**Background**

A toy brand that sells online wants a remote-control boxing robot for children of eight and up. Two robots drive about the floor and punch by spinning their upper bodies. A hit on the chest knocks the loser's head off. Most returns of such toys are for broken arms, stripped drives and lost pieces, so the robot must arrive ready to play and survive rough parcels. The handset and the opponent are separate projects.

**Goals**

- Drive at 0.5 m/s on a hard floor and turn on the spot.
- Spin the upper body endlessly both ways, at two turns a second or more, without tipping over.
- Reach at least 120 mm from the axis of spin with either fist. One arm carries a shield.
- Let the child pose the arms, and hold the pose.
- Release the head at a push of 5 N or less on the chest. Stop all drives within 0.5 s, until the head is pushed back on by hand.
- Lit eyes and sound.
- Play for 20 minutes per charge, at a mean draw of 5.8 W.

**Constraints**

- 100,000 robots a year.
- With arms down, at most 180 mm high and 250 mm wide; at most 500 g.
- Withstand 20 N across a fist, 50 N on the chest target and 110 N pressed down on the upper body.
- A blocked upper body or wheel must not strip or burn out its drive.
- Use the brand's 4.8 V, 400 mAh pack: 57 x 50 x 14.2 mm, 65 g, with a polarised two-pole plug. It charges outside the robot. A tool must be needed to reach it.
- Meet EN 71, ASTM F963 and IEC 62115. Projecting points must yield.
- The maker is a toy factory with moulding, presswork, painting, printing, sewing, electronics assembly and packing. Its suppliers offer castings, turned and machined parts, springs, motors, fasteners and rubber.

# The design

## What a round asks of the robot

Three drives are needed: two for driving and one for the spin. I design for about 0.45 kg, or 4.4 N. The hard cases are a fist stopped while the body spins, a 20 N pull across a fist, and a child leaning on the torso with 110 N.

## Driving and standing

1. **Two driven side wheels.** A steered axle cannot turn on the spot; two wheels with their own motors can. They are 62 mm across, on a 79 mm track. Two front toe rollers touch the floor. The rear pair hangs 0.5 mm clear, so the wheels keep their grip.

2. **Wheel drive.** Each wheel has a 130-size motor and three spur stages, 10:32, 10:36 and 10:35, or 40.3:1. From 7,300 rpm that gives 181 rpm, or 0.59 m/s free. At stall, 3 mN·m x 40.3 x 0.7 = 85 mN·m, or 2.7 N at each rim. The pair can push 5.5 N against a weight of 4.4 N, so the wheels slip before the motors stall.

3. **Weight low and behind.** The wheel motors lie across the base, 15 and 18 mm above the floor. The pack stands upright at the back, its middle 27 mm behind the axle, and offsets part of the forward-leaning upper body.

## Punching by spin

4. **Free arms.** A motor in each arm would add 17 g apiece and send motor current through the turning waist. Instead each arm hinges freely at the shoulder and hangs on a stop 25° out. At 120 rpm, where the controller holds the spin, and with the arm's mass about 0.1 m out, the pull is 158 x 0.1 / 9.8 = 1.6 times gravity. That lifts it to about 58°, with the fist's tip, which also points 55 mm forward, about 137 mm from the axis.

5. **A leaning waist.** The axis leans forward 15°. On an upright axis a fist keeps one height at a given speed. Here it rises and falls about 35 mm each way (137 x sin 15°), from about 38 mm above the floor in front to 109 behind. The chest target lies at 85 to 104 mm, so the fist tips of hanging arms cross its height only toward the rear.

6. **Waist speed set by the shield.** Stages of 10:32, 10:34 and 10:42 give 45.7:1 and 160 rpm. The shield leaves an unbalance of about 2.85 g·m, which pulls with 0.8 N at that speed. I estimate that the base lifts from 198 rpm. The wheels' 40.3:1 would run at 181 rpm and raise the pull by 28%, too near that limit. With the shoulders posed forward the robot can rock even at 160 rpm, so the controller holds the spin at 120. It reads the speed from the voltage that the motor gives back between pulses. At 120 rpm that is less than 4.8 x 120 / 160 = 3.6 V, since the winding takes part of the 4.8 V even when the motor runs free; the value to hold is to be measured.

7. **A clutch in the last gear.** The waist motor gives 3 x 45.7 x 0.7 = 96 mN·m. The last gear is loose on its spindle and drives through eight 28° ramps under a 24 N spring. With greased acetal it slips near 24 N x 6.3 mm x tan 34° = 102 mN·m. A rigid gear would pass every stopped punch into the teeth. Each motor also has its own 0.35 A resettable fuse, against 0.8 A at stall.

8. **Sliding contacts at the waist.** A cable would wind up. With the waist motor in the base, only lamp and switch current crosses, about 13 mA. Three bronze wipers, two fingers each, run on three rings of a circuit board.

## Arms that take a blow

9. **Shoulder and link.** The shoulder stub turns between the torso shells, with a rubber ring whose friction is meant to hold the pose. The link's 5.9 mm thick eye swings 75° on a 6 mm pivot. For 20 N across the fist, about 70 mm below the eye's neck, 1,400 / (14 x 5.9² / 6) = 17 MPa before local peaks. With peaks and the recesses in the eye's faces I estimate 27 MPa, against about 42 MPa yield for ABS. A 6 mm blend and ribs carry the load into the eye.

10. **Shield and points.** The shield plugs in with an 8 x 5 mm peg and two clips, so it can be pushed back on. Blades, hub-cap spikes and head fins are soft PVC.

## Losing the head

11. **A latch behind the chest.** A friction-fit head would answer to blows on the head, not the chest. Here a hook under the chin is held by a catch on the chest button. They overlap by 1.4 mm and the button travels 2.5 mm. Its spring gives about 2.1 N at rest and 2.7 N at release; catch friction comes on top. Ramps of 25° on hook and catch let the head snap back on. An arm of 30 g, its mass 0.1 m out, moves at 12.6 x 0.1 = 1.26 m/s at 120 rpm and brings 24 mJ, against about 7 mJ for the full stroke.

12. **Throwing and sensing.** A sprung post lifts the head 8 mm, with 3.2 N falling to 1.1 N, or 17 mJ. A switch under the post opens, and after 0.1 s the controller cuts the power to all three motors and brakes them by shorting them in pulses. The raised post keeps the switch open, and so the drives off, until the head is latched on again by hand. The lamp shines up through the post into a clear guide, so the head has no wires.

## Power

13. **Pack, plug and leads.** 4.8 V x 0.4 Ah = 1.92 Wh, which lasts 19.9 minutes at 5.8 W, with nothing in reserve. The socket hangs on a loose lead, so both halves of the plug can be gripped. The door's M2.5 screw is captive and enters a metal insert. The rear shell's leads have a fold of slack, so it can lie beside the base while it is plugged in.

## Making

- Shells, frames, covers and links: ABS, injection moulded, mostly with 1.6 mm walls. At this volume moulds suit the many bosses and bearing seats. Shells part through the axes they hold, so parts are laid in.
- Gears, spindle, clutch plate, rollers and neck post: moulded acetal, for sliding.
- Visor and light guide: moulded polycarbonate. Hub caps, head fins and shield blades: moulded soft PVC.
- Main board and slip disc: FR4 circuit boards.
- Half shafts: cold-headed steel, knurled and zinc plated.
- Wipers: stamped phosphor bronze, nickel plated. Springs: coiled wire.
- Bought: motors, pack, connectors, switches, speaker, lamp, pins, clip, washer, rubber rings, insert and 32 screws.

## Assembly and service

1. Fit the motors, then their pinions; close the wheel case and the waist case.
2. Load the front shell with rollers, panel, board and both cases.
3. Drive the side screws, then press on the wheels against an anvil between the half shafts.
4. Screw on the rear shell, already plugged to the board.
5. Fit washer and waist ring, then the front torso shell with button and neck frame inside.
6. Lay in the arms and screw on the torso back.
7. Push on head and shield; fit pack and door.

The wheels cover the side screws, so the wheel case comes out only after they are pulled.

## Check against the brief

- Height 163 mm of 180 allowed, width about 219 mm of 250, arms down: met.
- Mass 400 to 450 g by estimate: to be weighed.
- 0.5 m/s: 0.59 free; to be tested under load.
- Two turns a second: 2.7 free, but held at 2 by the controller, so nothing to spare; to be tested under load.
- Endless spin both ways: met, as the waist has no stop and its wipers run on full rings. Turning on the spot: to be tested, since the front rollers must slide sideways.
- No tipping: to be tested. With the shoulders posed forward the robot can rock at 160 rpm, owing to the one-sided shield. The controller holds the spin at two turns a second, which cuts the pull to (120/160)² = 56%; rocking and reach are to be tested there.
- Reach 120 mm: about 137 estimated at 120 rpm. At 160 rpm the arms would lift to about 70° and reach about 145. The fists, 82 mm down the arm, swing 82 x (cos 58° - cos 70°) = 15 mm lower than they would there. In front their tips pass about 47 mm below the chest target. A shoulder pose, lean or arm shape that lifts them to it must be worked out before release; reach and hits are then to be tested.
- Pose holding: not shown yet. The ring's friction must be worked out against the weight and pull of the arm with the shield, then tested.
- Head release at 5 N: 2.7 N plus friction; to be tested. Stop within 0.5 s: coasting would miss it. With the power off after 0.3 s, halting just the arms in the 0.2 s left takes 2 x 0.03 x 0.1² x 12.6 / 0.2 = 38 mN·m, more than gear friction gives. So the controller acts after 0.1 s and shorts the motors in pulses, gently enough for the waist clutch to hold: a plain short at 120 rpm brakes with about 3 x 0.75 x 45.7 / 0.7 = 147 mN·m, and the clutch slips near 102. The pulses hold the braking to 80. Arms 0.60, shield 0.30, torso 0.10 and the geared rotor 0.25 make about 1.25 g·m², which slows to 65 rpm in 1.25 x (12.6 - 6.8) / 80 = 0.09 s. From there the short is full and fades with the speed, with a time constant of 1.25 x 6.8 / 80 = 0.106 s. With an estimated 10 mN·m of friction the spin ends 0.106 x ln(1 + 80 / 10) = 0.23 s later, or 0.42 s after the switch opens. The wheels need only 0.45 x 0.59 / 0.4 = 0.7 N between them. Delay, friction and braking are to be tested.
- Eyes and sound: lamp, light guide and speaker are fitted; brightness behind the smoked visor to be tested.
- 20 minutes: 19.9 on paper at 5.8 W, without reserve, so just missed; to be tested in play. Would the buyer allow cells of higher capacity in the same pack, or shorter play?
- 20 N on a fist: to be tested.
- 50 N on the chest: 25 N on each of the neck frame's two screws; to be tested.
- 110 N on the torso: 6.8 MPa shear in each 3.2 mm waist trunnion. The drum's 1.6 mm roof bends under it and is the place to watch. Its bending stress must still be worked out, and the roof thickened or ribbed if that comes too near the yield of ABS; then to be tested.
- Blocked drives: to be tested. A dry clutch may hold to an estimated 330 mN·m, so its grease matters.
- Pack fit, plug and tool access: met. The bay leaves 58 x 52.9 x 14.5 mm for the pack's 57 x 50 x 14.2, the socket is polarised, and the door is screwed shut. The pack lifts out for charging.
- Yielding points: blades, hub-cap spikes and head fins are soft. The fins end in corners, which would not yield in the helmet's hard ABS, so they share the hub caps' PVC. The forearm studs are hard, but domes of (3.6² + 2.6²) / (2 x 2.6) = 3.8 mm radius, not points. All are to be tested, with the safety standards and parcel drops.
- Life of the sliding tracks is unknown and needs an endurance run. The last waist mesh has little overlap when all play adds up; its least value must be worked out, and the gear's bores or centres tightened if the teeth could lose contact.

## What the buyer must settle

The model that follows has the 400 mAh pack, and so stays 0.1 minute short until the buyer answers. The held spin and the braking are settings of the controller and have no shape in it.

design.py (build123d, millimetres) builds the pieces and their assembly, and ends with product, the parts list, where each made piece names the folder of its shop programs. Its other words: bodies: what moves as one, the first standing still; joins: how the copies of a body hold; joints: a tree, each at 0 in the pose drawn; stops: copies that meet at the end of a range; couples: gears, screws, belts and cables; followers: pushed along until they touch; rolls: how it runs on the floor; springs: their two ends; cables: drawn only; order: each copy with the way it comes from, and how far; show: about six seconds of the product at work; along: threaded on before the wire is fixed; yearly: how many are made in a year; spec: the ratings, loads, sizes and flows of such a product; drives: what moves each axis; tools: tool points with their payload. Part 1 of 4:

FILE: design.py
"""Remote-control fighting robot: two driven wheels, a spinning torso with flying arms, and a head that pops off."""

import functools
import math

from build123d import *


# Mouldings and screws
WALL, DRAFT, TAPER = 1.6, 0.8, 0.7  # TAPER: the draft of bosses and core pins
SCREW, PILOT, CLEAR, HEAD_BORE, BOSS, TUBE = 2.3, 1.8, 2.5, 4.8, 4.6, 7.4
SMALL_SCREW, SMALL_PILOT, SMALL_BOSS = 1.7, 1.35, 3.8
SPIGOT = 0.8  # a boss enters the tube opposite by this much

# Base, in the frame of the product; front and rear shell part at y = 0
BASE_HALF, BASE_TOP, BASE_FLOOR, BASE_BACK = 32.3, 66.3, 1.5, 34.4
BROW_Y, BELLY = -27.7, ((-32.7, 52), (-31.7, 35), (-27.3, 1.9))
LIP_HALF, LIP_Z = 33.4, 63.2
COLLAR_R, WING_R, WING_X, COLLAR_TOP = 28.3, 29.5, 11, 74.3
CONE_R, CONE_TOP = (27.8, 25.3), 82
LUG_X, LUG_Y, LUG_TOP = (24.6, 32.3), (-11.5, 12), 74.8
UPPER_FIELD = ((8.8, 51.2), (29.4, 51.2), (29.4, 18.1), (26.3, 18.1), (11.4, 29.2), (11.4, 31), (5.8, 35.2))
LOWER_FIELD = ((4.7, 29.8), (6.6, 28.7), (6.3, 24.7), (16.7, 16.8), (20.3, 16.8), (21.6, 15.6), (17.8, 15.2), (16.2, 10.7), (1.6, 10.7))
FIELD_SUNK, PANEL_T, PANEL_HALF, PANEL_Z = 0.6, 1.3, 29.9, (9.5, 51.8)
LAMP_RECESS = (23.5, 47.6, 6.4, 3.8)
SPINE = ((3.6, -27, 65.7), (2.6, -28.9, 65.4), (8.5, -31.5, 53), (6.4, -33.9, 52.5), (5.2, -30.8, 35), (3.6, -32.8, 35), (1.2, -27.8, 10.5), (0.5, -29.4, 11.5))
KEEL = ((6, -33, 46.3), (5, -34.2, 45.5), (2.9, -32.2, 30), (2, -33.2, 30.5), (0.6, -29.6, 15))
VENT = ((1.6, -30.3, 61.2), (1.1, -31.9, 60.6), (4.2, -33, 52.3), (3.6, -34.8, 52.5), (2.6, -33.2, 49.3), (2.1, -34.8, 49.9))
VENT_SLOTS = ((3.6, 51.1), (5, 52.9), (3.8, 54.9), (2.6, 56.9), (1.4, 58.8))
KEEL_CHANNEL, SPINE_NOTCH = ((5.6, 46.6), (1.6, 42.6), (1.2, 29.5)), ((3.2, 62), (4.6, 62), (5.4, 57.8), (4.2, 58.8))
BAND_LINE, LINE_W, LINE_DEPTH = ((8.4, 31.6), (8.4, 27.2), (22.4, 17.2)), 0.6, 0.35
HASH_X, HASH_Z = (9.5, 12.5), 57.4
FRONT_TOE = ((17, -22, 1.9), (31.8, -22, 1.9), (31.6, -27, 9), (28.7, -27, 14.8), (18.8, -27, 14.6), (17, -27, 9), (20.8, -38.6, 2.15), (28.3, -38.6, 2.15), (28.3, -38.6, 5.8), (27, -37.4, 8), (22, -37.4, 8), (20.8, -38.6, 5.8))
TOE_RIDGE = ((21.8, -28, 12), (27.4, -28, 12), (22.4, -28, 15.2), (26.8, -28, 15.2), (22.6, -32.2, 10.5), (26.6, -32.2, 10.5), (23.2, -32, 12.4), (26, -32, 12.4))
TOE_POCKET = ((19.2, -23, 3.7), (29.8, -23, 3.7), (29.8, -23, 9), (27.5, -23, 12.8), (20.2, -23, 12.8), (19.8, -31, 3.9), (29.2, -31, 3.9), (27.4, -31, 10), (21.4, -31, 10))
REAR_TOE = ((19.8, 33, 2), (29.4, 33, 2), (29.4, 33, 7.9), (19.8, 33, 7.9), (20.6, 41, 2.15), (28.4, 41, 2.15), (28.4, 41, 6), (20.6, 41, 6), (28.6, 38, 7.7), (20.4, 38, 7.7))
ROLLER_X, ROLLER_Y, ROLLER_Z, ROLLER_D, ROLLER_W, ROLLER_PIN = 24.5, (-36.5, 38.6), (3.9, 4.4), 7.8, 2.4, (1.5, 8)  # front and rear; the rear pair clears the floor, so that the wheels keep their grip
COLLAR_SCREW, COLLAR_SEAT = (28.5, 70.6), 3.2
BAY_SCREWS, BAY_JOINT = ((26, 56), (-22.5, 18.5)), -13
BAY_HALF, BAY_Z, BAY_FLOOR, CELL_PITCH = 29, (9.6, 62.5), 19.2, 14.5  # four AA cells, IEC R6, 14.5 x 50.5
DOOR_HALF, DOOR_Z, DOOR_SCREW_Z, DOOR_TAB_X, DOOR_TAB_W, SILL_Y = 29.6, (7.8, 63.6), 70, 8.5, 7.6, 37
DOOR_BOSS = ((7.5, 60), (11.5, 55), (11.5, 27), (6.5, 20.5))
DOOR_HOLES = ((15, 27.5), (19, 25), (13, 22.5), (16.5, 20), (20, 17.5))
BLOCK_HALF, BLOCK_TOP = 6.3, 82.8
SWITCH_AT, SWITCH_SIZE, SWITCH_TRAVEL = (0, 25.1, 77.4), (8.6, 3.6, 3.6), 2
PACK_SIZE = (56.6, 14.2, 50)  # rechargeable pack
SOCKET_AT, SOCKET_Y, SOCKET_SIZE, SOCKET_PITCH, PLUG_SIZE, PLUG_PROUD = (-25, 50.5), 17.9, (6.6, 4, 14.5), 2.5, (5.4, 2.8, 13), 5.5  # x and z of its mouth; two poles, JST RCY
TROUGH_X, TROUGH_FLOOR, TROUGH_Z, LEAD_HOLE = (-28.9, -16), 13.2, (31, 62.4), (-18.4, 58.6)  # the socket hangs on a loose lead and lifts out of this trough with the pack
DOOR_SCREW, DOOR_PITCH, DOOR_NECK, DOOR_HOLE, INSERT, INSERT_SUNK = (2.5, 8), 0.45, (1.8, 4.2), 2.1, (3.5, 4), 2.8  # only the neck of the screw is free in the door, so it stays there
SPEAKER_D, SPEAKER_H, SPEAKER_Y, GRILLE = 27, 4, 19.1, ((0, 1), (4.4, 6), (8.8, 12))  # radius and count of each ring of holes
BOARD_SIZE, BOARD_AT, BOARD_HOLES = (54, 30, 1.2), (0, -25.4, 36.6), ((-7, 11), (7, 11))
PLUGS = {"supply": (20.5, 10.6), "torso": (14.4, 4), "left": (22.6, 4), "speaker": (-22, 10.6), "waist": (-13.4, 4), "right": (-22.6, 4)}

# Wheels; their own z is the distance from the middle of the base
AXLE_Z, WHEEL_R, TREAD, TREAD_BLOCKS, WHEEL_CLOCK = 31, 31, (35, 44), 24, 17
WHEEL_FACE, FACE_R, HUB_D, HUB_GRIP = 53, 19.5, 7, 10
CAP_R, CAP_PEG, CAP_PEG_L, CAP_PEG_R = 17.5, 3, 3.6, 9
SPIKE_R, SPIKE_TIP, SIDE_SPIKE_TIP = 13.5, 71.5, 64
SHAFT_D, SHAFT_Z, KNURL_BORE, SHAFT_CHAMFER = 3, (12.8, 48.8), 2.96, 0.3

# Gears and motors
MODULE, PRESSURE, BACKLASH, CENTRE_PLAY, PINION_SHIFT, WHEEL_SHIFT = 0.5, 20, 0.05, 0.05, 0.3, -0.1
WHEEL_TRAIN = ((10, 32), (10, 36), (10, 35))
WAIST_TRAIN = ((10, 32), (10, 34), (10, 42))  # 160 rpm without load; from 198 rpm the one-sided shield would lift the base
PIN_D, PIN_L, PIN_SEAT, GEAR_PLAY = 2, 14, 2.02, 0.1
MOTOR_D, MOTOR_FLAT, MOTOR_L, MOTOR_CAP, MOTOR_NOSE = 20, 15, 25, 2.3, (6, 1.6)  # 130 size, FA-130 outline
MOTOR_SHAFT, NOSE_SEAT = (-28.6, 9.4), 6.06  # the nose centres each motor in its case
PINION_Z, PINION_W, PINION_BORE, HUB_PROUD = 1.8, 3.5, 1.94, 0.2
MOTOR_RPM, MOTOR_STALL, GEAR_EFFICIENCY = 7300, 0.003, 0.7  # the 0.8 A winding behind its bridge and fuse

# Wheel gear case: places are (y, z) from the axle, levels are distances from the middle
PLATE, COVER, CASE_WALL, GEAR_GAP = (14, 15.5), (27, 28.5), 1.2, 0.6
FIRST_PIN, MOTOR_DROP, SLEEVE, SLEEVE_L = (-2.7, -14), {1: -0.6, -1: 2}, (MOTOR_D + 2.7, MOTOR_FLAT + 2.7), 7
FIRST_GEAR, SECOND_GEAR, LAST_GEAR = (16.3, 19, 22.6), (19.7, 22.4, 26.8), (23, 26.8)
TIE_AT, COVER_SCREW, SIDE_SCREW = (7.5, 12), (-8, 10.5), (-13.5, -23.5)
BEARING_D, BEARING_END, BEARING_BORE = 8, 34.6, 3.15

# Waist: its frame leans forward, with z = 0 at the underside of the torso
WAIST_LEAN, TRUNNION_Z, TRUNNION_DROP, TRUNNION_D, TRUNNION_X = 15, 69, 12.4, 3.2, 26.2
DRUM_R, DRUM_TOP, DRUM_RIM = 24, -0.8, -11.6
TUB_FLOOR, WAIST_PIN_FEET, WAIST_MOTOR, LAST_PIN_ANGLE = (-24.4, -22.8), (-23.4, -22.8), (0, -15), -2
WAIST_FIRST, WAIST_SECOND, WAIST_LAST = (-22.1, -19.6, -16.5), (-19.3, -16.8, -11.8), (-15.5, -12)
DRUM_SCREW_R, DRUM_SCREWS, WIRE_HOLE = 18.6, (62, 135, 205), (-18, 2.5)
SPINDLE_D, SPINDLE_FLAT, SPINDLE_BORE, SPINDLE_Z, JOURNAL_D, CLIP_GROOVE = 8, 6.4, 2.8, (-26, 8.4), 6.4, 5  # groove for DIN 6799 5
COLLAR_Z, NECK_TOP, WASHER, SPINDLE_PLAY = (-4, -2.8), 1, (8.4, 16, 1.6), 0.12
# Greased, the clutch slips above the motor's stall; dry, still below what the teeth bear
CLUTCH_D, CLUTCH_Z, PRONG_R, PRONG_W = 20.4, (-11.4, -9.7), (7.8, 10), 3.8
DOGS, DOG_R, DOG_H, DOG_RAMP = 8, (5.4, 7.2), 0.6, 28
CLUTCH_SPRING = dict(wire=0.9, outer=10.4, active_coils=2, free_length=12, fitted_length=5.7)
DISC_D, DISC_Z, DISC_T, TRACKS, TRACK_W = 38.6, 7.4, 1.2, (10.8, 14, 17.2), 2.4
HEADER_Y, HEADER_SIZE, HEADER_PITCH, HEADER_MATED = 7.8, (7.9, 4.5, 6), 2, 8  # three poles, JST PH
WIPER_T, WIPER_FOOT, WIPER_ARM, WIPER_SLIT, WIPER_RISE, WIPER_R, WIPER_TIP = 0.2, (4, -4.6, 2.8), 2.1, (0.5, 4.2), 28, 0.8, 1.2
WIPER_HOLE, WIPER_SHOULDER, WIPER_PAD_Z, WIPER_FOOT_R, WIPER_ANGLES = 1.9, 2.1, 2.6, (13.5, 14, 14.5), (100, 180, 260)
RING_HALF, RING_FRONT, RING_BACK, RING_TOP, RING_HUB = 21.6, (-17.6, -31.5), (19.5, 27), 10.2, 11
RING_EAR, RING_SEGMENT = (24.6, -15.6, 18.1, 2, 3.6), 17.5
RING_CROWN = (15, 9, 1.3)  # radii and height of the thickening round the hub

# Torso, in the waist's frame; its shells part at y = 0. Each block is given by its corners on the side x > 0
SKIRT = ((26.6, -17.5, 0.3), (27.2, -16.5, 0.3), (26.8, -17.5, 15), (27.4, -16.5, 15), (27.5, 0, 0), (27.7, 0, 15), (26.4, 20, 0.3), (26.6, 20, 15))
CHEST = ((17.6, -23.5, 11.4), (17.2, -26.5, 18), (17.2, -26.5, 35), (17.6, -22.3, 45), (22.5, 0, 46.8), (22.5, 0, 11), (22, 21, 11.4), (22, 24, 18), (22, 24, 40), (22, 21, 45.5))
FLANK = ((19.5, -30.3, 30.4), (29.5, -30.3, 30.4), (19.7, -29.4, 21), (29, -29.4, 21), (20.5, -24.8, 11.5), (28.2, -24.8, 11.5), (33, -27, 31.6), (32.5, -26, 21), (31, -21, 11.5),
         (16, -26, 31.8), (16, -25, 20), (16.5, -21, 11.5), (33.8, -13.7, 33), (34.1, 0, 34), (34.1, 0, 26), (32, 0, 11.1), (15.5, 0, 34), (15.5, 0, 11.1), (32, 22, 33), (32, 24, 24), (31, 23.5, 17.4), (30, 17, 11.5), (16, 22, 33), (16, 23, 17.4), (16, 17, 11.5))
TOWER_FRONT, TOWER_CREASE, TOWER_EDGE, TOWER_TOP = -21.5, 51, (-10.5, 61), 61.6
TOWER = ((19, TOWER_FRONT, 24), (31.5, TOWER_FRONT, 24), (19, TOWER_FRONT, TOWER_CREASE), (31.5, TOWER_FRONT, TOWER_CREASE), (16.7, -19.5, 24), (16.7, -19.5, 50.5), (32.9, -19.5, 24), (32.9, -19.5, 50.5),
         (18, *TOWER_EDGE), (31, *TOWER_EDGE), (16.55, -9.5, 59.5), (33.05, -9.5, 59.5), (16.4, 0, 24), (33.2, 0, 24), (16.4, 0, 60), (33.2, 0, 60), (18, 0, TOWER_TOP), (31, 0, TOWER_TOP),
         (18, 12, 61.3), (31, 9, 61.3), (33, 9, 59.5), (16.7, 20, 24), (32.8, 20, 24), (32.8, 19, 48), (16.7, 20, 56))
BACK_FIN = ((17.2, 0, 61.5), (30.3, 0, 61.5), (31.4, 0, 59.5), (31.4, 0, 44), (17.2, 0, 44), (18.5, 29, 61), (29.3, 29, 61), (30.8, 29, 59.2), (17.8, 29, 59.2), (30.8, 28, 54), (17.8, 28, 54), (31, 21, 45), (17.6, 21, 45))
BACKPACK = ((13, 0, 43), (13, 0, 15), (12.5, 24, 42.5), (12.5, 24, 15.5), (10, 28, 39.5), (10, 28, 18.5))
BUTTON_BOSS = ((11, -24.5, 38.3), (16.8, -25.5, 33), (16.8, -25.5, 18.5), (9, -23, 11.45), (6, -32.5, 35.4), (10.2, -32.5, 30.5), (9.8, -32.5, 22.5), (4.6, -32.5, 11.6), (11, -20, 38.4), (16.9, -20, 33), (16.9, -20, 18.5), (9.4, -16, 11.35))
NOZZLE_Z, NOZZLE_D, NOZZLE_Y = 54, 10.5, 33
TORSO_SCREWS = ((24.5, 54, -4), (24.5, 20, -13))  # x, z and the y where boss and tube meet
SHOULDER_X, SHOULDER_Z, MOUNT_X, MOUNT_R = 60, 42, (33, 39), (15, 9.4)
RIVET_D = 2.8
FRICTION_RIB, O_RING, O_RING_SEAT = (26.4, 28.8), (8, 2), 11.2
POD_X, POD_Z, POD_PEG = 25, (32.4, 49.8), 41
STRIPE_X, STRIPE_W, STRIPE_TOP = 25.1, 4.3, ((-11.6, 64), (5.4, 64.8), (15, 62.7))
BUTTON, BUTTON_Y, BUTTON_TRAVEL, BUTTON_STEM_Z, GUIDE_Y = ((4.2, 33.3), (8.3, 29), (7.8, 23), (3, 13.1)), (-35, -28.5, -27.1), 2.5, 20.5, -17
BUTTON_SPRING = dict(wire=0.45, outer=6.2, active_coils=5, free_length=21, fitted_length=16)
BUTTON_EAR, HOOK_HALF, HOOK_Y, CATCH_Z = (10.3, 24, 28.6), 3, (-20.6, -18.8, -17.2), 40
LATCH_RAMP, SLOT_LEAD, ARM_UNDER, ARM_TAIL = 25, (1, 1.5), 31, -9.5  # lead-in at the front of the slot and on its other sides; the arm of the catch runs on two rails
POST_D, POST_Z, POST_FLANGE, POST_TRAVEL, SHELF_Z = 12, (35.1, 58), (25, 12), 8, 29.5
POST_FOOT, POST_BORE, POST_TAPER, POST_PLAY, NECK_PLAY = 30.5, 9.1, 0.55, 0.15, 0.12  # the post slides on a tube, on 17 mm of it when it is up
DECK_HALF, DECK_BACK, APRON_HALF, APRON_FOOT, FRAME_SCREW = 13.9, 6, 17, 15.6, (13.5, 19.5)
HEAD_SPRING = dict(wire=0.45, outer=5.8, active_coils=10, free_length=39, fitted_length=POST_Z[1] - WALL - SHELF_Z)
SENSOR_X, SENSOR_Z, SENSOR_SIZE, SENSOR_TRAVEL, SENSOR_SPARE = 9.4, 25.5, (5.8, 5.8, 8), 2.8, 1.2  # pressed in by the latched head

# Head, in the waist's frame
HEAD_SEAM, HEAD_WALL, HEAD_SCREW_Z, HEAD_SIDE = -10, 1.4, 71.4, 13.6
DOME = ((52, 14, 14), (58, 14.3, 14.3), (64, 14.3, 13.6), (69.5, 13.3, 11.6), (73.5, 11.4, 8.6), (76.5, 9, 5.4))  # z, half width, depth
DOME_TOP = 76
JAW = ((4.5, -25.5, 57.5), (9.6, -23.4, 57.7), (14.8, -16, 61.6), (4.5, -26.6, 50.4), (9.6, -24.8, 50.4), (14.8, -19, 50.3), (15, -10, 62.5), (15, -10, 50.1), (4.5, -21, 61), (14.8, 0, 62.5), (14.8, 0, 50.2))
THROAT = ((5, -24.5, 47.6), (11, -20, 47.5), (5, -24.5, 54), (11, -20, 54), (11.2, -10, 47.3), (11.2, -10, 54), (10.6, 14, 47.7), (10.6, 17, 54))
NOSE = ((4.5, -21, 63.5), (3, -23.3, 63.2), (2.5, -26.3, 58.7), (4.6, -24, 58.5), (2.5, -28.4, 50.4), (4.7, -25.5, 50.4), (2.3, -27.8, 47.7), (4.5, -23, 47.6), (4.7, -21, 54))
BROW = ((4.2, -15.6, 74.4), (3, -17.4, 74.2), (2.2, -23.6, 70.2), (2.2, -24.4, 67), (4.1, -20, 66.9), (4.2, -19, 70))
EYE, EYE_SLIT = ((4.3, 69.5), (10.5, 69.3), (11.3, 66.5), (8, 64.1), (4.3, 63.5)), (63.7, 67.1)
HELMET = ((8.6, -10, 78.3), (HEAD_SIDE, -10, 72.5), (HEAD_SIDE, -10, 52), (8, 25.8, 77.8), (HEAD_SIDE - 0.6, 28.4, 72.2), (HEAD_SIDE - 0.6, 28.4, 62), (HEAD_SIDE - 0.5, 22, 52.5))
CHEEK = ((15, -10, 50.1), (15, -10, 62.5), (13.2, -10, 64.8), (14.5, 21, 50.6), (14.4, 26, 62), (12.7, 26, 64.3))
JAW_TIP = ((13, -10, 62), (15, -10, 62), (15, -10, 62.5), (13, -10, 62.5), (13, -1, 62), (14.85, -1, 62), (14.85, -1, 65), (13, -1, 65))
CREST = ((5.4, -13.4, DOME_TOP), (8, -10, DOME_TOP), (8, -3.4, DOME_TOP), (7.6, -8, 78.3), (7.6, -3.5, 78.3), (3.8, -8.6, 80.2), (5.4, -6.5, 80.4), (5.6, -3.6, 80.4))
FIN = ((0, -9.8, 69.4), (0, -4, 72.2), (0, 26.5, 72.2), (0, 19.5, 65.2), (0, -5, 65.2), (1, -4.9, 65.24), (1, 19.4, 65.24), (3.6, -3.5, 69.6), (3.6, 24.4, 70.8), (3.6, 18.5, 66.5), (3.6, -4.6, 66.3))
VISOR_ROWS = ((63, 12.6, 12), (67.9, 12.1, 10.7), (69.9, 11.4, 9.6))  # z, half width, depth
VISOR_T, GUIDE_FLANGE, SOCKET_WALL, GUIDE_HALF, FAN_Z, FAN_SPREAD = 1.2, 50.2, 1.35, 2.3, (64, 67.4), 25
FIN_SLOT = (68.6, 1.8, 6)  # height, width and rear end

# Arms
BARREL_R, BARREL_L, BARREL_FACE_R, SLOT_HALF, PIVOT_D = 12, 16, 7.8, 3.1, 6
STOP_R, STOP_HALF = (5, 9.2), 32  # radii and half angle of the block that ends the swing
NECK = ((39.3, 7.7), (47, 8.3), (54.2, 10.6))  # distance from the torso's middle, radius
STUB_D, STUB_FLANGE, STUB_END = 11, (14, 35.4, 37.2), 25.2
SWING, ARM_SPLAY, ELBOW_BEND, ELBOW_DROP, ELBOW_INSET = 75, 25, 46.5, 29.6, 7.1
LINK_HALF, LINK_DEPTH, LINK_EDGE, LINK_END, LINK_PEG = 7.1, 7.5, 1.2, 21, 13
SADDLE_R, SADDLE_FILLET, SADDLE_WALL, NECK_FILLET, LINK_RIB, NECK_SPAN = 13, 1, 1.9, 6, 1.3, 22  # the blends, wall and ribs that carry a blow into the eye
FOREARM, CORE_R, CUFFS, STUD_RINGS, STUD_D, STUD_H = (6, 51), 14.1, ((6, 19.5, 17.7), (40.5, 51, 17.1)), (12.8, 46), 7.2, 2.6
FOREARM_SCREWS, WRIST = (26, 35), (7, 8, 47.7)
GUARD_R, GUARD_Z, BLOCK_OUT, BLOCK_W, GUARD_SUNK = 15.6, (20.2, 39.8), 19.6, 12, 0.2
INNER_PANEL, OUTER_PANEL = ((19, 6), (23.8, 6), (25.4, 7.6)), ((19, 3.6), (23, 3.6), (25.4, 5))  # the stepped edges of the sunk panels
GUARD_WEDGE = ((31.8, 3.4, 15.2), (38.5, 3.4, 14.75), (38.5, 8, 14.8), (31.8, 8, 15.25), (31.8, 3.4, 17), (38.5, 3.4, 17), (38.5, 8, 17))
FIST = ((51.2, -9), (51.2, 13.2), (69, 13), (76.2, 0), (73.6, -12.2), (66, -13.4), (63.8, -9.4))  # wrist corners, knuckle, middle and end of the fingers' arc, fingertip, palm
GRIP = ((55.4, -0.8), (66, 5.2), (68.6, 2.2), (68.6, -4.6), (64.8, -7.6), (57.2, -7.4))
GRIP_BORE = ((59, -5.3), (66, -5.3), (67, -4.2), (67, 1.4), (65.6, 3), (59, -0.8))
FIST_HALF, FINGER_STEP, FIST_WALL, FINGER_JOINTS = 15.2, 7.8, 1.5, (-2.4, 6.5)
THUMB = ((51.4, -5, 0), (51.7, -5.3, 15), (51.4, -10.6, 0), (51.7, -9, 15), (55.2, -14.3, 0), (55.3, -14, 11.5), (55.8, -12.2, 15), (63.6, -14.5, 0), (63.4, -14.2, 12), (63.8, -12.6, 15), (65.6, -12.4, 0), (65, -9, 15), (65.6, -5, 0), (65, -5.3, 15))

# Shield; its own z = 0 is the back of the rim
SHIELD_AT, SHIELD_OUT, RIM_R, RIM_H, RIM_ROUND, SPOKES, RAYS, RAY_CLOCK = 20.5, 22.3, (28.8, 36), 6.5, 1.8, 6, 8, 10
SHIELD_DOME, BOSS_R, SHIELD_PEG, SPOKE_HALF, SPOKE_FOOT = ((21, 5), (20.4, 10.4), (16.5, 13.1), (12, 14.5)), 12.6, (8, 5, 8), 2.2, 1.6
RAY, RAY_W, BOSS_CROWN, BOSS_PEG = ((11.6, 0.2), (13.2, -0.15), (16.6, -1.35), (18.3, -2.2), (18.28, -0.7), (11.6, 1.5)), 2.8, 56, 4
BLADE_ROWS = ((0, 35, 37.4, 2.2), (3, 34, 40, 4.4), (8, 32, 41.4, 5.4), (14, 29.5, 41, 5.8), (22, 25.5, 39.4, 5.6), (30, 23.6, 36.4, 4.8), (37, 24, 32.8, 3.8), (42, 24.8, 29.8, 2.8), (45.5, 25.8, 27.4, 1.6))  # x, from y, to y, thickness
BLADE_Z, BLADE_TAB, BLADES = 2.6, 66, 4
CLIP_X, CLIP, CLIP_T = (4, 10.2), ((6.4, 15), (6.15, -4.05), (5.3, -4.45), (5.3, -4.65), (6.1, -6.2)), 1.8  # inner face of the two clips that hold in the slots of the guard, without slack


def sin(angle):
    return math.sin(math.radians(angle))


def cos(angle):
    return math.cos(math.radians(angle))


def tan(angle):
    return math.tan(math.radians(angle))


def polar(radius, angle):
    return radius * cos(angle), radius * sin(angle)


def bearing(a, b):
    """The direction from a to b, in degrees."""
    return math.degrees(math.atan2(b[1] - a[1], b[0] - a[0]))


def apex(a, to_a, b, to_b, hand):
    """The point at given distances from a and b, left (1) or right (-1) of the line between them."""
    base = math.dist(a, b)
    x, y = polar(to_a, bearing(a, b) + hand * math.degrees(math.acos((to_a**2 + base**2 - to_b**2) / (2 * to_a * base))))
    return a[0] + x, a[1] + y


def centres(stage):
    return MODULE * sum(stage) / 2 + CENTRE_PLAY


def tip_radius(teeth):
    return MODULE * (teeth / 2 + 1 + (PINION_SHIFT if teeth < 17 else WHEEL_SHIFT))


SLOPE = tan(DRAFT)
SIDES = (1, -1)  # the robot's left and right
WAIST = Pos(0, 0, TRUNNION_Z) * Rot(WAIST_LEAN, 0, 0) * Pos(0, 0, TRUNNION_DROP)
SECOND_PIN = apex((0, 0), centres(WHEEL_TRAIN[2]), FIRST_PIN, centres(WHEEL_TRAIN[1]), -1)
WHEEL_MOTOR = {side: (FIRST_PIN[0] + side * math.sqrt(centres(WHEEL_TRAIN[0]) ** 2 - MOTOR_DROP[side] ** 2), FIRST_PIN[1] - MOTOR_DROP[side]) for side in SIDES}
WAIST_PIN_2 = polar(centres(WAIST_TRAIN[2]), LAST_PIN_ANGLE)
WAIST_PIN_1 = apex(WAIST_MOTOR, centres(WAIST_TRAIN[0]), WAIST_PIN_2, centres(WAIST_TRAIN[1]), -1)
SIDE_WALL = BASE_HALF + SLOPE * SIDE_SCREW[0]
BAY_WALL = BAY_FLOOR - WALL


def facets(corners, side=0):
    """A convex block through its corners: on one side (1 or -1), or across the middle (0)."""
    with BuildPart() as block:
        ConvexPolyhedron([(s * x, y, z) for x, y, z in corners for s in ((side,) if side else SIDES)])
    return block.part.solid()


def inset(block, wall):
    """What a wall of even thickness leaves inside a convex block."""
    room = block
    for face in block.faces() if wall else ():
        room = room.split(Plane(face.center() - face.normal_at() * wall, z_dir=face.normal_at()), Keep.BOTTOM)
    return room


def brick(x0, x1, y0, y1, z0, z1):
    return Solid.make_box(abs(x1 - x0), abs(y1 - y0), abs(z1 - z0), Plane((min(x0, x1), min(y0, y1), min(z0, z1))))


def gable(x0, x1, y0, y1, z0, z1, ridge=0, side=1):
    """A block that has its full size at y = ridge, and draft from there toward both ends."""
    rows = [(y, abs(y - ridge) * SLOPE) for y in {y0, y1, min(max(ridge, y0), y1)}]
    return facets([(x, y, z) for y, less in rows for x in (x0 + less, x1 - less) for z in (z0 + less, z1 - less)], side)


def rod(d, start, end, draft=0.0):
    """A round from start, where it has the diameter d, to end; with draft it narrows on the way."""
    way = Vector(end) - Vector(start)
    plane = Plane(start, z_dir=way)
    return Solid.make_cone(d / 2, d / 2 - way.length * tan(draft), way.length, plane) if draft else Solid.make_cylinder(d / 2, way.length, plane)


def peg_z(d, at, z0, z1, draft=0.0):
    return rod(d, (*at, z0), (*at, z1), draft)


def peg_y(d, at, y0, y1, draft=0.0):
    return rod(d, (at[0], y0, at[1]), (at[0], y1, at[1]), draft)


def peg_x(d, at, x0, x1):
    return rod(d, (x0, *at), (x1, *at))


def pilot(peg, at, mouth, end):
    """The cored hole in which a tapping screw cuts its thread."""
    return peg(PILOT + 0.1, at, mouth, end, TAPER)


def both_sides(outline):
    return [*outline, *((-x, z) for x, z in reversed(outline))]


def prism(plane, outline, depth, draft=0.0, grow=0.0):
    """An outline, grown or shrunk all round, extruded from its plane."""
    with BuildPart() as block:
        with BuildSketch(plane):
            Polygon(*outline, align=None)
            if grow:
                offset(amount=grow, kind=Kind.INTERSECTION)
        extrude(amount=abs(depth), dir=plane.z_dir * math.copysign(1, depth), taper=draft)
    return block.part


def turned(profile, axis=Axis.Z):
    """A profile of (radius, height) about z, or of (length, radius) about x."""
    with BuildPart() as body:
        with BuildSketch(Plane.XZ if axis == Axis.Z else Plane.XY):
            Polygon(*profile, align=None)
        revolve(axis=axis)
    return body.part


def flatted(d, flat, z0, z1, at=(0, 0), turn=0, draft=0.0):
    """A round with two flats, which face y before it is turned."""
    with BuildPart() as body:
        for z, less in ((z0, 0), (z1, 2 * abs(z1 - z0) * tan(draft))):
            with BuildSketch(Plane.XY.offset(z)):
                with Locations(Location(at, turn)):
                    Circle((d - less) / 2)
                    Rectangle(d + 1, flat - less, mode=Mode.INTERSECT)
            if not draft:
                extrude(amount=z1 - z0)
                break
        else:
            loft(ruled=True)
    return body.part


def sector(radii, angles, z0, z1, draft=0.0):
    """A part of a ring about z; with draft it narrows from z0 to z1."""
    with BuildPart() as body:
        with BuildSketch(Plane.XY.offset(z0)):
            with BuildLine():
                outer, inner = (CenterArc((0, 0), radius, angles[0], angles[1] - angles[0]) for radius in radii[::-1])
                for end in (0, 1):
                    Line(inner @ end, outer @ end)
            make_face()
        extrude(amount=abs(z1 - z0), dir=(0, 0, math.copysign(1, z1 - z0)), taper=draft)
    return body.part


def half(side, seam=0):
    """All that lies in front of (-1) or behind (1) a seam."""
    return brick(-150, 150, seam, seam + side * 150, -150, 150)


def screw_tube(at, joint, root):
    """The tube that takes a screw's head, from where it meets its boss back to the rear wall."""
    return peg_y(TUBE, at, joint - SPIGOT, root, -TAPER)


def screw_well(at, joint, out):
    return peg_y(HEAD_BORE, at, joint + WALL, out, -TAPER)


def screw_seat(at, joint):
    return [peg_y(CLEAR, at, joint, joint + WALL + 0.05), peg_y(BOSS + 0.2, at, joint - SPIGOT, joint)]


# ---------------------------------------------------------------- base


@functools.cache
def base_box(wall=0.0):
    """The body of the base, or what a wall leaves of it."""
    with BuildPart() as body:
        with BuildSketch(Plane.YZ):
            with BuildLine():
                Polyline(BELLY[2], (0, BASE_FLOOR), (BASE_BACK, BASE_FLOOR + BASE_BACK * SLOPE), (BASE_BACK, BASE_TOP - BASE_BACK * SLOPE), (0, BASE_TOP), (BROW_Y, BASE_TOP + BROW_Y * SLOPE), BELLY[0])
                ThreePointArc(*BELLY)
            make_face()
            if wall:
                offset(amount=-wall, kind=Kind.INTERSECTION)
        extrude(amount=BASE_HALF + 1, both=True)
        add(gable(wall - BASE_HALF, BASE_HALF - wall, -40, 40, -5, 75), mode=Mode.INTERSECT)
    return body.part


def waist_clearance():
    """The leaning bore that steadies the drum, and the room above it in which the torso turns."""
    low, high = DRUM_RIM - 4, 5
    radius = [DRUM_R + 0.1 - (z - DRUM_RIM) * SLOPE for z in (low, high)]
    mouth = WAIST * facets([(r + y * SLOPE, y, z) for r, z in zip(radius, (low, high)) for y in (0, 6)]) & half(-1)
    return [WAIST * peg_z(2 * radius[0], (0, 0), low, high, DRAFT) + mouth, WAIST * peg_z(90, (0, 0), DRUM_TOP - 0.4, 20)]


@functools.cache
def base_skin():
    with BuildPart() as skin:
        add(base_box())
        chamfer([e for e in skin.edges() if e.bounding_box().max.Y < BELLY[2][0] + 0.5 and e.bounding_box().size.Z > 10], 1)
        add(gable(-LIP_HALF, LIP_HALF, BROW_Y + 0.3, BASE_BACK, LIP_Z, BASE_TOP))
        with BuildPart():
            add(peg_z(2 * WING_R, (0, 0), LIP_Z + 1, COLLAR_TOP + 1))
            add(brick(-WING_X, WING_X, -40, 40, 0, 90), mode=Mode.SUBTRACT)
            add(peg_z(2 * COLLAR_R, (0, 0), LIP_Z + 1, COLLAR_TOP + 1))
            add(gable(-40, 40, BROW_Y, 40, 50, COLLAR_TOP), mode=Mode.INTERSECT)
        add(turned([(0, COLLAR_TOP - 1), (CONE_R[0] + 0.1, COLLAR_TOP - 1), (CONE_R[1], CONE_TOP + 0.4), (0, CONE_TOP + 0.4)]) & gable(-40, 40, BROW_Y + 0.1, 40, 50, CONE_TOP + 0.3))
        add([gable(LUG_X[0] - 3, LUG_X[1], *LUG_Y, LIP_Z + 1, LUG_TOP, side=side) for side in SIDES])
        add([facets(toe, side) for toe in (FRONT_TOE, TOE_RIDGE, REAR_TOE) for side in SIDES])
        add(gable(-BLOCK_HALF, BLOCK_HALF, 18, BASE_BACK, LIP_Z + 1, BLOCK_TOP, ridge=18))
        add(waist_clearance()[1], mode=Mode.SUBTRACT)
    return skin.part


@functools.cache
def base_room():
    with BuildPart() as room:
        add(base_box(WALL))
        add(gable(-40, 40, BAY_WALL, 40, BAY_Z[0] - WALL - 0.3, 80, ridge=40), mode=Mode.SUBTRACT)
        add(peg_z(2 * (COLLAR_R - WALL - 0.4), (0, 0), 60, 80) & gable(-LUG_X[0], LUG_X[0], -40, 40, BASE_TOP - WALL - 0.8, COLLAR_TOP - WALL))
        add(gable(WALL + 0.3 - BASE_HALF, BASE_HALF - WALL - 0.3, LUG_Y[0] + WALL, LUG_Y[1] - WALL, 60, BASE_TOP - 0.3))
        add(waist_clearance()[0] - brick(-40, 40, BAY_WALL, 40, 0, BASE_TOP))
        add([facets(TOE_POCKET, side) for side in SIDES])
        add(peg_x(BEARING_D + 0.15, (0, AXLE_Z), -40, 40))
        add(peg_x(TRUNNION_D + 0.1, (0, TRUNNION_Z), -TRUNNION_X - 0.1, TRUNNION_X + 0.1))
    return room.part


def fields(grow=0.0):
    """The four windows of the front, right through."""
    return [prism(Plane.XZ.offset(24), [(side * x, z) for x, z in field], 12, grow=grow) for field in (UPPER_FIELD, LOWER_FIELD) for side in SIDES]


def roller_slots(end):
    y, way = ROLLER_Y[end], (-1, 1)[end]
    root = y - way * (ROLLER_D / 2 + 0.3)
    return [gable(ROLLER_X - ROLLER_W / 2 - 0.35, ROLLER_X + ROLLER_W / 2 + 0.35, *sorted((root, root + way * 8)), -1, 14 - 5.9 * end, ridge=root + way * 8, side=side) for side in SIDES]


def side_holes(end, side):
    """Holes across the pull: a roller's pin, and in front the screw of the gear case."""
    pin = peg_x(ROLLER_PIN[0] + 0.2, (ROLLER_Y[end], ROLLER_Z[end]), side * (ROLLER_X - 6), side * 60)
    return [pin] if end else [pin, peg_x(CLEAR, (SIDE_SCREW[0], AXLE_Z + SIDE_SCREW[1]), side * (SIDE_WALL - WALL - 0.1), side * 60)]


def make_base_front():
    with BuildPart() as shell:
        add(base_skin() & half(-1))
        add(prism(Plane.YZ.offset(-40), [(-31.9, 54.9), (-31.1, 54.2), (-33, 53.2), (-34, 54.9)], 80), mode=Mode.SUBTRACT)
        add(facets(SPINE) - [prism(Plane.XZ.offset(24), [(side * x, z) for x, z in SPINE_NOTCH], 12) - base_box() for side in SIDES])
        add([facets(VENT), facets(KEEL) - (prism(Plane.XZ.offset(24), both_sides(KEEL_CHANNEL), 12) - Pos(0, 0.8, 0) * facets(KEEL))])
        band = [*((x, z + LINE_W / 2) for x, z in BAND_LINE), *((x - LINE_W, z - LINE_W / 2) for x, z in BAND_LINE[::-1])]
        add([prism(Plane.XZ.offset(24), [(side * x, z) for x, z in band], 12) - base_box(LINE_DEPTH) for side in SIDES], mode=Mode.SUBTRACT)
        add(base_room(), mode=Mode.SUBTRACT)
        add(fields(), mode=Mode.SUBTRACT)
        add(roller_slots(0), mode=Mode.SUBTRACT)
        add([gable(-width / 2 - 0.05, width / 2 + 0.05, -36, -27 if z > PANEL_Z[1] else BELLY[0][0], z - 0.55, z + 0.55, ridge=-36) for width, z in VENT_SLOTS], mode=Mode.SUBTRACT)
        add([prism(Plane.XZ.offset(29), [(side * (x + dx), HASH_Z + dz) for dx, dz in ((1, -2), (2, -2), (1, 2), (0, 2))], 5) - base_box(0.4) for x in HASH_X for side in SIDES], mode=Mode.SUBTRACT)
        # Screw boss and pilots
        add(peg_y(BOSS, BAY_SCREWS[0], BAY_JOINT, -33, -TAPER) & base_box(WALL / 2))
        add(pilot(peg_y, BAY_SCREWS[0], BAY_JOINT, -28.5), mode=Mode.SUBTRACT)
        add([pilot(peg_y, (side * COLLAR_SCREW[0], COLLAR_SCREW[1]), 0, LUG_Y[0] + WALL) for side in SIDES], mode=Mode.SUBTRACT)
        add([hole for side in SIDES for hole in side_holes(0, side)], mode=Mode.SUBTRACT)
    return shell.part


def bay():
    return gable(-BAY_HALF - 0.2, BAY_HALF + 0.2, BAY_FLOOR, BASE_BACK, BAY_Z[0] - 0.2, BAY_Z[1] + 0.2, ridge=BASE_BACK)


def rear_pockets():
    """What the core adds to the room at the back: the switch's nest and slot, and the pockets for the door's tabs."""
    x, y, z = SWITCH_AT
    width, depth, height = SWITCH_SIZE
    return [
        gable(-width / 2 - 0.25, width / 2 + 0.25, 17, y + depth / 2 + 0.05, z - 0.15, z + height + 0.2, ridge=17),
        gable(-3.6, 3.6, 17, y + 2.4, BASE_TOP - 2, z + 0.5, ridge=17),
        gable(-4.6, 4.6, 17, BASE_BACK - WALL, DOOR_SCREW_Z + INSERT[0] - 0.2, z - 1.4, ridge=17),
        gable(-4.6, 4.6, 17, BASE_BACK - WALL, BASE_TOP - 2, DOOR_SCREW_Z - INSERT[0] + 0.2, ridge=17),
        gable(-2.2, 2.2, 17, BASE_BACK - WALL, z, BLOCK_TOP - WALL - 0.2, ridge=17),
        gable(-2.1, 2.1, 17, y + 1.2, z, BLOCK_TOP + 2, ridge=17),
        *(brick(side * DOOR_TAB_X - DOOR_TAB_W / 2 - 0.2, side * DOOR_TAB_X + DOOR_TAB_W / 2 + 0.2, 32, SILL_Y - 1.3, 4.6, DOOR_Z[0] - 0.15) for side in SIDES),
    ]


def trough():
    """The place for the battery socket and its lead, with the cradle into which the pack shuts the socket."""
    (x, z), (width, depth, length) = SOCKET_AT, SOCKET_SIZE
    with BuildPart() as room:
        add(gable(*TROUGH_X, TROUGH_FLOOR, BAY_FLOOR + 1, *TROUGH_Z, ridge=BAY_FLOOR + 1))
        add(gable(TROUGH_X[0] - 1, x + width / 2 + 1.2, TROUGH_FLOOR, BAY_FLOOR, z - length - 1.2, z + 1.2, ridge=TROUGH_FLOOR), mode=Mode.SUBTRACT)
        add(gable(x - PLUG_SIZE[0] / 2 - 0.1, x + PLUG_SIZE[0] / 2 + 0.1, TROUGH_FLOOR, BAY_FLOOR + 1, z - length - 2, z + 2, ridge=BAY_FLOOR + 1))
        add(gable(x - width / 2 - 0.12, x + width / 2 + 0.12, SOCKET_Y - depth / 2, BAY_FLOOR + 1, z - length - 0.12, z + 0.12, ridge=BAY_FLOOR + 1))
    return room.part


def insert_well():
    """The seat of the door screw's insert, and the room in front of it into which the thread backs out."""
    top = BASE_BACK - INSERT_SUNK
    return peg_y(INSERT[0] + 0.3, (0, DOOR_SCREW_Z), top, BASE_BACK) + peg_y(INSERT[0] - 0.04, (0, DOOR_SCREW_Z), top, 25.5)


def rear_wells():
    """Recesses that are open to the back: for the screws' heads and the battery socket."""
    return [
        screw_well(BAY_SCREWS[0], BAY_JOINT, BAY_FLOOR + 1),
        peg_y(HEAD_BORE, BAY_SCREWS[1], BAY_FLOOR - 1.6, BAY_FLOOR + 1),
        trough(),
        *(peg_y(HEAD_BORE - 0.2, (side * COLLAR_SCREW[0], COLLAR_SCREW[1]), COLLAR_SEAT, 30, -TAPER) for side in SIDES),
    ]


def grille():
    """The holes in the floor under the speaker."""
    return [Pos(0, SPEAKER_Y) * peg_z(2.6, polar(radius, 360 * k / count), -3, BASE_FLOOR + WALL + 0.6) for radius, count in GRILLE for k in range(count)]


def motor_rest():
    """The rib under the waist motor's end, which keeps it in its pocket."""
    tip = (WAIST * Pos(0, WAIST_MOTOR[1] + 5.8, TUB_FLOOR[0] - MOTOR_L - 0.1)).position
    run = BAY_FLOOR - 0.4 - tip.Y
    return facets([(0.7, tip.Y, tip.Z), (0.7, tip.Y, tip.Z - 2.2), (0.7 + run * SLOPE, tip.Y + run, tip.Z + run * tan(WAIST_LEAN)), (0.7 + run * SLOPE, tip.Y + run, tip.Z - 2.2 - run * SLOPE)])

def make_base_rear():
    with BuildPart() as shell:
        add(base_skin() & half(1))
        edge = BASE_HALF - BASE_BACK * SLOPE
        add([gable(DOOR_HALF + 0.2, edge, BASE_BACK, BASE_BACK + WALL, 2, BASE_TOP - 0.5, ridge=BASE_BACK, side=side) for side in SIDES])
        add(gable(-DOOR_HALF - 0.4, DOOR_HALF + 0.4, BASE_BACK, SILL_Y, 2, DOOR_Z[0] - 0.2, ridge=BASE_BACK))
        add(base_room(), mode=Mode.SUBTRACT)
        add([bay(), *rear_pockets(), *roller_slots(1)], mode=Mode.SUBTRACT)
        with Locations(*[(k * CELL_PITCH, BAY_FLOOR, sum(BAY_Z) / 2) for k in (-1, 0, 1)]):
            Box(1, 1.4, BAY_Z[1] - BAY_Z[0] + 1)
        # Tubes, trough, motor rest, guides for the speaker and lap ribs
        add([screw_tube(BAY_SCREWS[0], BAY_JOINT, BAY_FLOOR - 0.4), peg_y(TUBE, BAY_SCREWS[1], BAY_FLOOR - 1.6 - WALL, BAY_FLOOR - 0.4)])
        add(gable(BAY_SCREWS[0][0], BASE_HALF - WALL / 2, 0, BAY_FLOOR - 0.4, BAY_SCREWS[0][1] - 2.6, BAY_SCREWS[0][1] + 2.6, ridge=BAY_FLOOR))
        add([gable(WALL / 2 - BASE_HALF, TROUGH_X[1] + 1.5, TROUGH_FLOOR - 1.5, BAY_FLOOR - 0.4, TROUGH_Z[0] - 1.5, TROUGH_Z[1] + 1.5, ridge=BAY_FLOOR), motor_rest()])
        for side in SIDES:
            add(gable(SPEAKER_D / 2 + 0.05, SPEAKER_D / 2 + 1.65, BAY_WALL, BASE_BACK - 1, BASE_FLOOR + 1, BAY_Z[0] - 0.8, ridge=BASE_BACK - 1, side=side))
            add(gable(BASE_HALF - WALL - 1.5, BASE_HALF - WALL / 2, 0, BAY_WALL + 0.5, 43, 45.2, ridge=BAY_WALL, side=side))
            add(brick(side * (BASE_HALF - WALL - 1.2), side * (BASE_HALF - WALL - 0.15), -2, 0, 43.3, 44.9))
        add(rear_wells(), mode=Mode.SUBTRACT)
        add(screw_seat(BAY_SCREWS[0], BAY_JOINT), mode=Mode.SUBTRACT)
        add([peg_y(CLEAR, at, -1, BAY_FLOOR if at[1] < BASE_TOP else COLLAR_SEAT) for at in (BAY_SCREWS[1], COLLAR_SCREW, (-COLLAR_SCREW[0], COLLAR_SCREW[1]))], mode=Mode.SUBTRACT)
        add([peg_y(3.6, LEAD_HOLE, TROUGH_FLOOR - 2, TROUGH_FLOOR), insert_well()], mode=Mode.SUBTRACT)
        add(grille(), mode=Mode.SUBTRACT)
        add([hole for side in SIDES for hole in side_holes(1, side)], mode=Mode.SUBTRACT)
    return shell.part


def board_place():
    """The main board stands behind the panel with its parts to the rear."""
    return Location(Plane(BOARD_AT, x_dir=(-1, 0, 0), z_dir=(0, 1, 0)))


def make_front_panel():
    x, z, length, height = LAMP_RECESS
    with BuildPart() as panel:
        add(fields(-0.15))
        add(base_box(FIELD_SUNK), mode=Mode.INTERSECT)
        add(base_box(WALL), mode=Mode.SUBTRACT)
        add(base_box(WALL) & brick(-PANEL_HALF, PANEL_HALF, -40, -22, *PANEL_Z))
        add(base_box(WALL + PANEL_T) + brick(-40, 40, -24, 0, 0, 70), mode=Mode.SUBTRACT)
        add([brick(side * (BASE_HALF - WALL - PANEL_T - 1), side * 40, -40, 0, 0, 70) & base_box(WALL + PANEL_T).moved(Pos(side * 3, 0, 0)) for side in SIDES], mode=Mode.SUBTRACT)
        with BuildSketch(Plane.XZ.offset(-BELLY[0][0] - FIELD_SUNK - 0.7)):
            with Locations((x, z), (-x, z)):
                Rectangle(length, height)
            chamfer(vertices(), 1.1)
        extrude(amount=2, mode=Mode.SUBTRACT)
        # Bosses and rests for the main board
        for u, v in BOARD_HOLES:
            add(peg_y(SMALL_BOSS, (u, BOARD_AT[2] + v), BOARD_AT[1], -33, -1) & base_box(WALL + PANEL_T / 2))
            add(peg_y(SMALL_PILOT, (u, BOARD_AT[2] + v), BOARD_AT[1], BOARD_AT[1] - 4.5), mode=Mode.SUBTRACT)
        for side in SIDES:
            for u, v in ((BOARD_SIZE[0] / 2 - 2, 2 - BOARD_SIZE[1] / 2), (BOARD_SIZE[0] / 2 - 2, BOARD_SIZE[1] / 2 - 2.2)):
                add(peg_y(2.2, (side * u, BOARD_AT[2] + v), BOARD_AT[1], -33, -1) & base_box(WALL + PANEL_T / 2))
    return panel.part


def make_battery_door():
    face, outline = BASE_BACK + WALL, both_sides(DOOR_BOSS)
    with BuildPart() as door:
        add(brick(-DOOR_HALF, DOOR_HALF, BASE_BACK, face, *DOOR_Z))
        with BuildSketch(Plane.XZ.offset(-BASE_BACK)):
            with Locations((0, DOOR_SCREW_Z - 3)):
                SlotCenterToCenter(6, 7, rotation=90)
        extrude(amount=-WALL)
        add([brick(side * DOOR_TAB_X - DOOR_TAB_W / 2, side * DOOR_TAB_X + DOOR_TAB_W / 2, BASE_BACK, BASE_BACK + 1.15, 5.4, DOOR_Z[0]) for side in SIDES])
        add(prism(Plane.XZ.offset(-face), outline, -2.2, draft=45))
        add(prism(Plane.XZ.offset(-BASE_BACK), outline, -2.2, draft=45, grow=-1.2), mode=Mode.SUBTRACT)
        zigzag = [(-6 + 1.5 * k, 0.5 * (-1) ** k) for k in range(9)]
        add([prism(Plane.XZ.offset(-face - 2.2), [(x, z + dz + 0.5) for x, dz in zigzag] + [(x, z + dz - 0.5) for x, dz in zigzag[::-1]], 0.35) for z in range(27, 55, 4)], mode=Mode.SUBTRACT)
        add([brick(-3, 3, face, face + 0.5, z, z + 0.7) for z in (60.3, 61.6, 62.9)])
        for side in SIDES:
            add(prism(Plane.XZ.offset(-face), [(side * x, z) for x, z in ((12.2, 35), (22.5, 29), (22.5, 14), (12, 14), (12, 9.6), (5, 9.6), (7.5, 19.5), (12.2, 26))], 0.5), mode=Mode.SUBTRACT)
            add(prism(Plane.XZ.offset(-face), [(side * x, z) for x, z in ((DOOR_HALF, 53), (24.5, 51.5), (24.5, 34), (DOOR_HALF, 32))], 0.5), mode=Mode.SUBTRACT)
            add([peg_y(1.5, (side * (x + 1), z), BASE_BACK, face) for x, z in DOOR_HOLES], mode=Mode.SUBTRACT)
        add(peg_y(DOOR_HOLE, (0, DOOR_SCREW_Z), BASE_BACK, face), mode=Mode.SUBTRACT)
    return door.part


def make_roller():
    """It grips the grooved middle of its pin, which turns freely in the cheeks of the toe."""
    with BuildPart() as roller:
        Cylinder(ROLLER_D / 2, ROLLER_W)
        fillet(roller.edges().filter_by(GeomType.CIRCLE), 0.9)
        add(bore(ROLLER_PIN[0] - 0.02, -ROLLER_W / 2, ROLLER_W / 2), mode=Mode.SUBTRACT)
    return roller.part


def wheel_room():
    inner, outer = TREAD
    return turned([(0, inner), (WHEEL_R - 2.3, inner), (WHEEL_R - 2.5, outer - 0.8), (FACE_R - 0.7, WHEEL_FACE - WALL), (0, WHEEL_FACE - WALL)])


def make_wheel():
    (inner, outer), seat = TREAD, SHAFT_Z[1] - HUB_GRIP
    with BuildPart() as wheel:
        add(turned([(0, inner), (WHEEL_R, inner), (WHEEL_R - 0.1, outer - 0.6), (WHEEL_R - 0.7, outer), (WHEEL_R - 1.2, outer), (WHEEL_R - 1.3, outer + 0.8), (FACE_R, WHEEL_FACE), (0, WHEEL_FACE)]))
        add(wheel_room(), mode=Mode.SUBTRACT)
        groove = facets([(r, y * w, z) for z, deep in ((inner - 1, 0), (outer + 0.2, 0.15)) for r, w in ((WHEEL_R - 0.75 - deep, 0.35 + deep), (WHEEL_R + 0.5, 1.1 + deep)) for y in SIDES], 1)
        with PolarLocations(0, TREAD_BLOCKS, 180 / TREAD_BLOCKS - WHEEL_CLOCK):
            add(groove, mode=Mode.SUBTRACT)
        # Hub and ribs
        add(peg_z(HUB_D, (0, 0), inner, WHEEL_FACE - 0.5, -TAPER))
        corners = ((2, inner + 3), (WHEEL_R - 2, inner + 7), (WHEEL_R - 2, outer), (FACE_R - 0.5, WHEEL_FACE - 1), (2, WHEEL_FACE - 1))
        rib = facets([(r, y * (0.45 + (z - inner) * SLOPE), z) for r, z in corners for y in SIDES], 1)
        with PolarLocations(0, 4, 45):
            add(rib)
        add(turned([(0, inner), (SHAFT_D / 2 + 0.55, inner), (SHAFT_D / 2 + 0.5, seat - 0.5), (KNURL_BORE / 2, seat), (KNURL_BORE / 2, SHAFT_Z[1]), (0.9, SHAFT_Z[1]), (0.9, WHEEL_FACE - WALL), (0, WHEEL_FACE - WALL)]), mode=Mode.SUBTRACT)
        with PolarLocations(CAP_PEG_R, 4):
            add(peg_z(CAP_PEG + 2.4, (0, 0), WHEEL_FACE - CAP_PEG_L, WHEEL_FACE - 0.5, -TAPER))
            add(bore(CAP_PEG + 0.1, WHEEL_FACE - CAP_PEG_L, WHEEL_FACE), mode=Mode.SUBTRACT)
    return wheel.part


def spike(width, thick, root, tip):
    """A blunt, bevelled spike along z."""
    rows = ((root, 1), (tip - 2.5, 0.85), (tip, 0.5))
    return facets([(x * f, s * y * f, z) for z, f in rows for x, y in ((thick / 2, width / 2 - 1), (thick / 2 - 1, width / 2)) for s in SIDES])


def make_hub_cap():
    base = WHEEL_FACE
    with BuildPart() as cap:
        add(turned([(0, base + 2.6), (6, base + 2.6), (8, base), (CAP_R, base), (CAP_R - 0.04, base + 1.2), (CAP_R - 1.5, base + 1.8), (11, base + 3.6), (6.2, base + 5.4), (4.4, base + 8), (0, base + 8)]))
        add(turned([(0, base), (3.4, base), (2, base + 5.5), (0, base + 5.5)]), mode=Mode.SUBTRACT)
        add(Rot(0, 0, 90) * spike(7, 5, base + 7, SPIKE_TIP))
        with PolarLocations(SPIKE_R, 4):
            add(spike(6.6, 4.6, base + 1, SIDE_SPIKE_TIP))
        with PolarLocations(0, 4, 45):
            add(facets([(x, y * w, base + z) for x, z, w in ((3.5, 3, 1), (3.5, 8.6, 0.6), (7, 6.6, 0.6), (15, 1.5, 1), (14.5, 2.9, 0.7)) for y in SIDES], 1))
        # Pegs
        add([turned([(0, base - CAP_PEG_L), (CAP_PEG / 2 - 0.3, base - CAP_PEG_L), (CAP_PEG / 2, base - CAP_PEG_L + 0.9), (CAP_PEG / 2, base), (CAP_PEG / 2 + 0.2, base + 2), (0, base + 2)]).moved(Pos(*polar(CAP_PEG_R, angle))) for angle in range(0, 360, 90)])
    return cap.part


# ---------------------------------------------------------------- gears and their cases


@functools.cache
def gear_outline(teeth):
    """Involute teeth, the first on the x axis."""
    shift, pitch, tip = PINION_SHIFT if teeth < 17 else WHEEL_SHIFT, MODULE * teeth / 2, tip_radius(teeth)
    base, root = pitch * cos(PRESSURE), tip - 2.25 * MODULE
    start = max(base, root)

    def flank(radius):
        rolled = math.acos(min(base / radius, 1))
        thick = MODULE * (math.pi / 2 + 2 * shift * tan(PRESSURE)) - BACKLASH
        return math.degrees(thick / (2 * pitch) + tan(PRESSURE) - math.radians(PRESSURE) - math.tan(rolled) + rolled)

    edges = []
    for k in range(teeth):
        middle, step = 360 * k / teeth, 360 / teeth
        rise, fall = ([polar(r, middle + way * flank(r)) for r in (start, (start + tip) / 2, tip)] for way in (-1, 1))
        gap = polar(root, middle + flank(root)), polar(root, middle + step - flank(root))
        edges += [Edge.make_three_point_arc(*rise), Edge.make_line(rise[2], fall[2]), Edge.make_three_point_arc(*fall[::-1]), Edge.make_line(*gap)]
        if base > root:
            edges += [Edge.make_line(fall[0], gap[0]), Edge.make_line(gap[1], polar(base, middle + step - flank(base)))]
    return Face(Wire(edges))


def toothed(teeth, z0, z1):
    return Solid.extrude(Pos(0, 0, z0) * gear_outline(teeth), (0, 0, z1 - z0))


def bore(d, z0, z1, lead=0.2):
    """A through bore with a lead-in at each end."""
    return turned([(0, z0), (d / 2 + lead, z0), (d / 2, z0 + lead), (d / 2, z1 - lead), (d / 2 + lead, z1), (0, z1)])


def led_bore(d, at, mouth, end, lead=0.3):
    """A bore with a lead-in at its mouth."""
    return Pos(at) * turned([(0, mouth), (d / 2 + lead, mouth), (d / 2, mouth + math.copysign(lead, end - mouth)), (d / 2, end), (0, end)])


def pin_seat(at, floor, mouth):
    """A blind hole for one end of a gear pin."""
    return peg_z(PIN_SEAT, at, floor, mouth, -TAPER)


def cluster(wheel, pinion, levels):
    low, step, top = levels
    with BuildPart() as gear:
        add([toothed(wheel, low, step), toothed(pinion, step, top), peg_z(4.2, (0, 0), low - HUB_PROUD, low)])
        add(turned([(2.8, low), (3.1, low + 1), (tip_radius(wheel) - 2.8, low + 1), (tip_radius(wheel) - 2.5, low)]), mode=Mode.SUBTRACT)
        add(bore(PIN_D + GEAR_PLAY, low - HUB_PROUD, top, 0.1), mode=Mode.SUBTRACT)
    return gear.part


def make_motor_pinion():
    with BuildPart() as gear:
        add(toothed(WHEEL_TRAIN[0][0], PINION_Z, PINION_Z + PINION_W))
        add(bore(PINION_BORE, PINION_Z, PINION_Z + PINION_W), mode=Mode.SUBTRACT)
    return gear.part
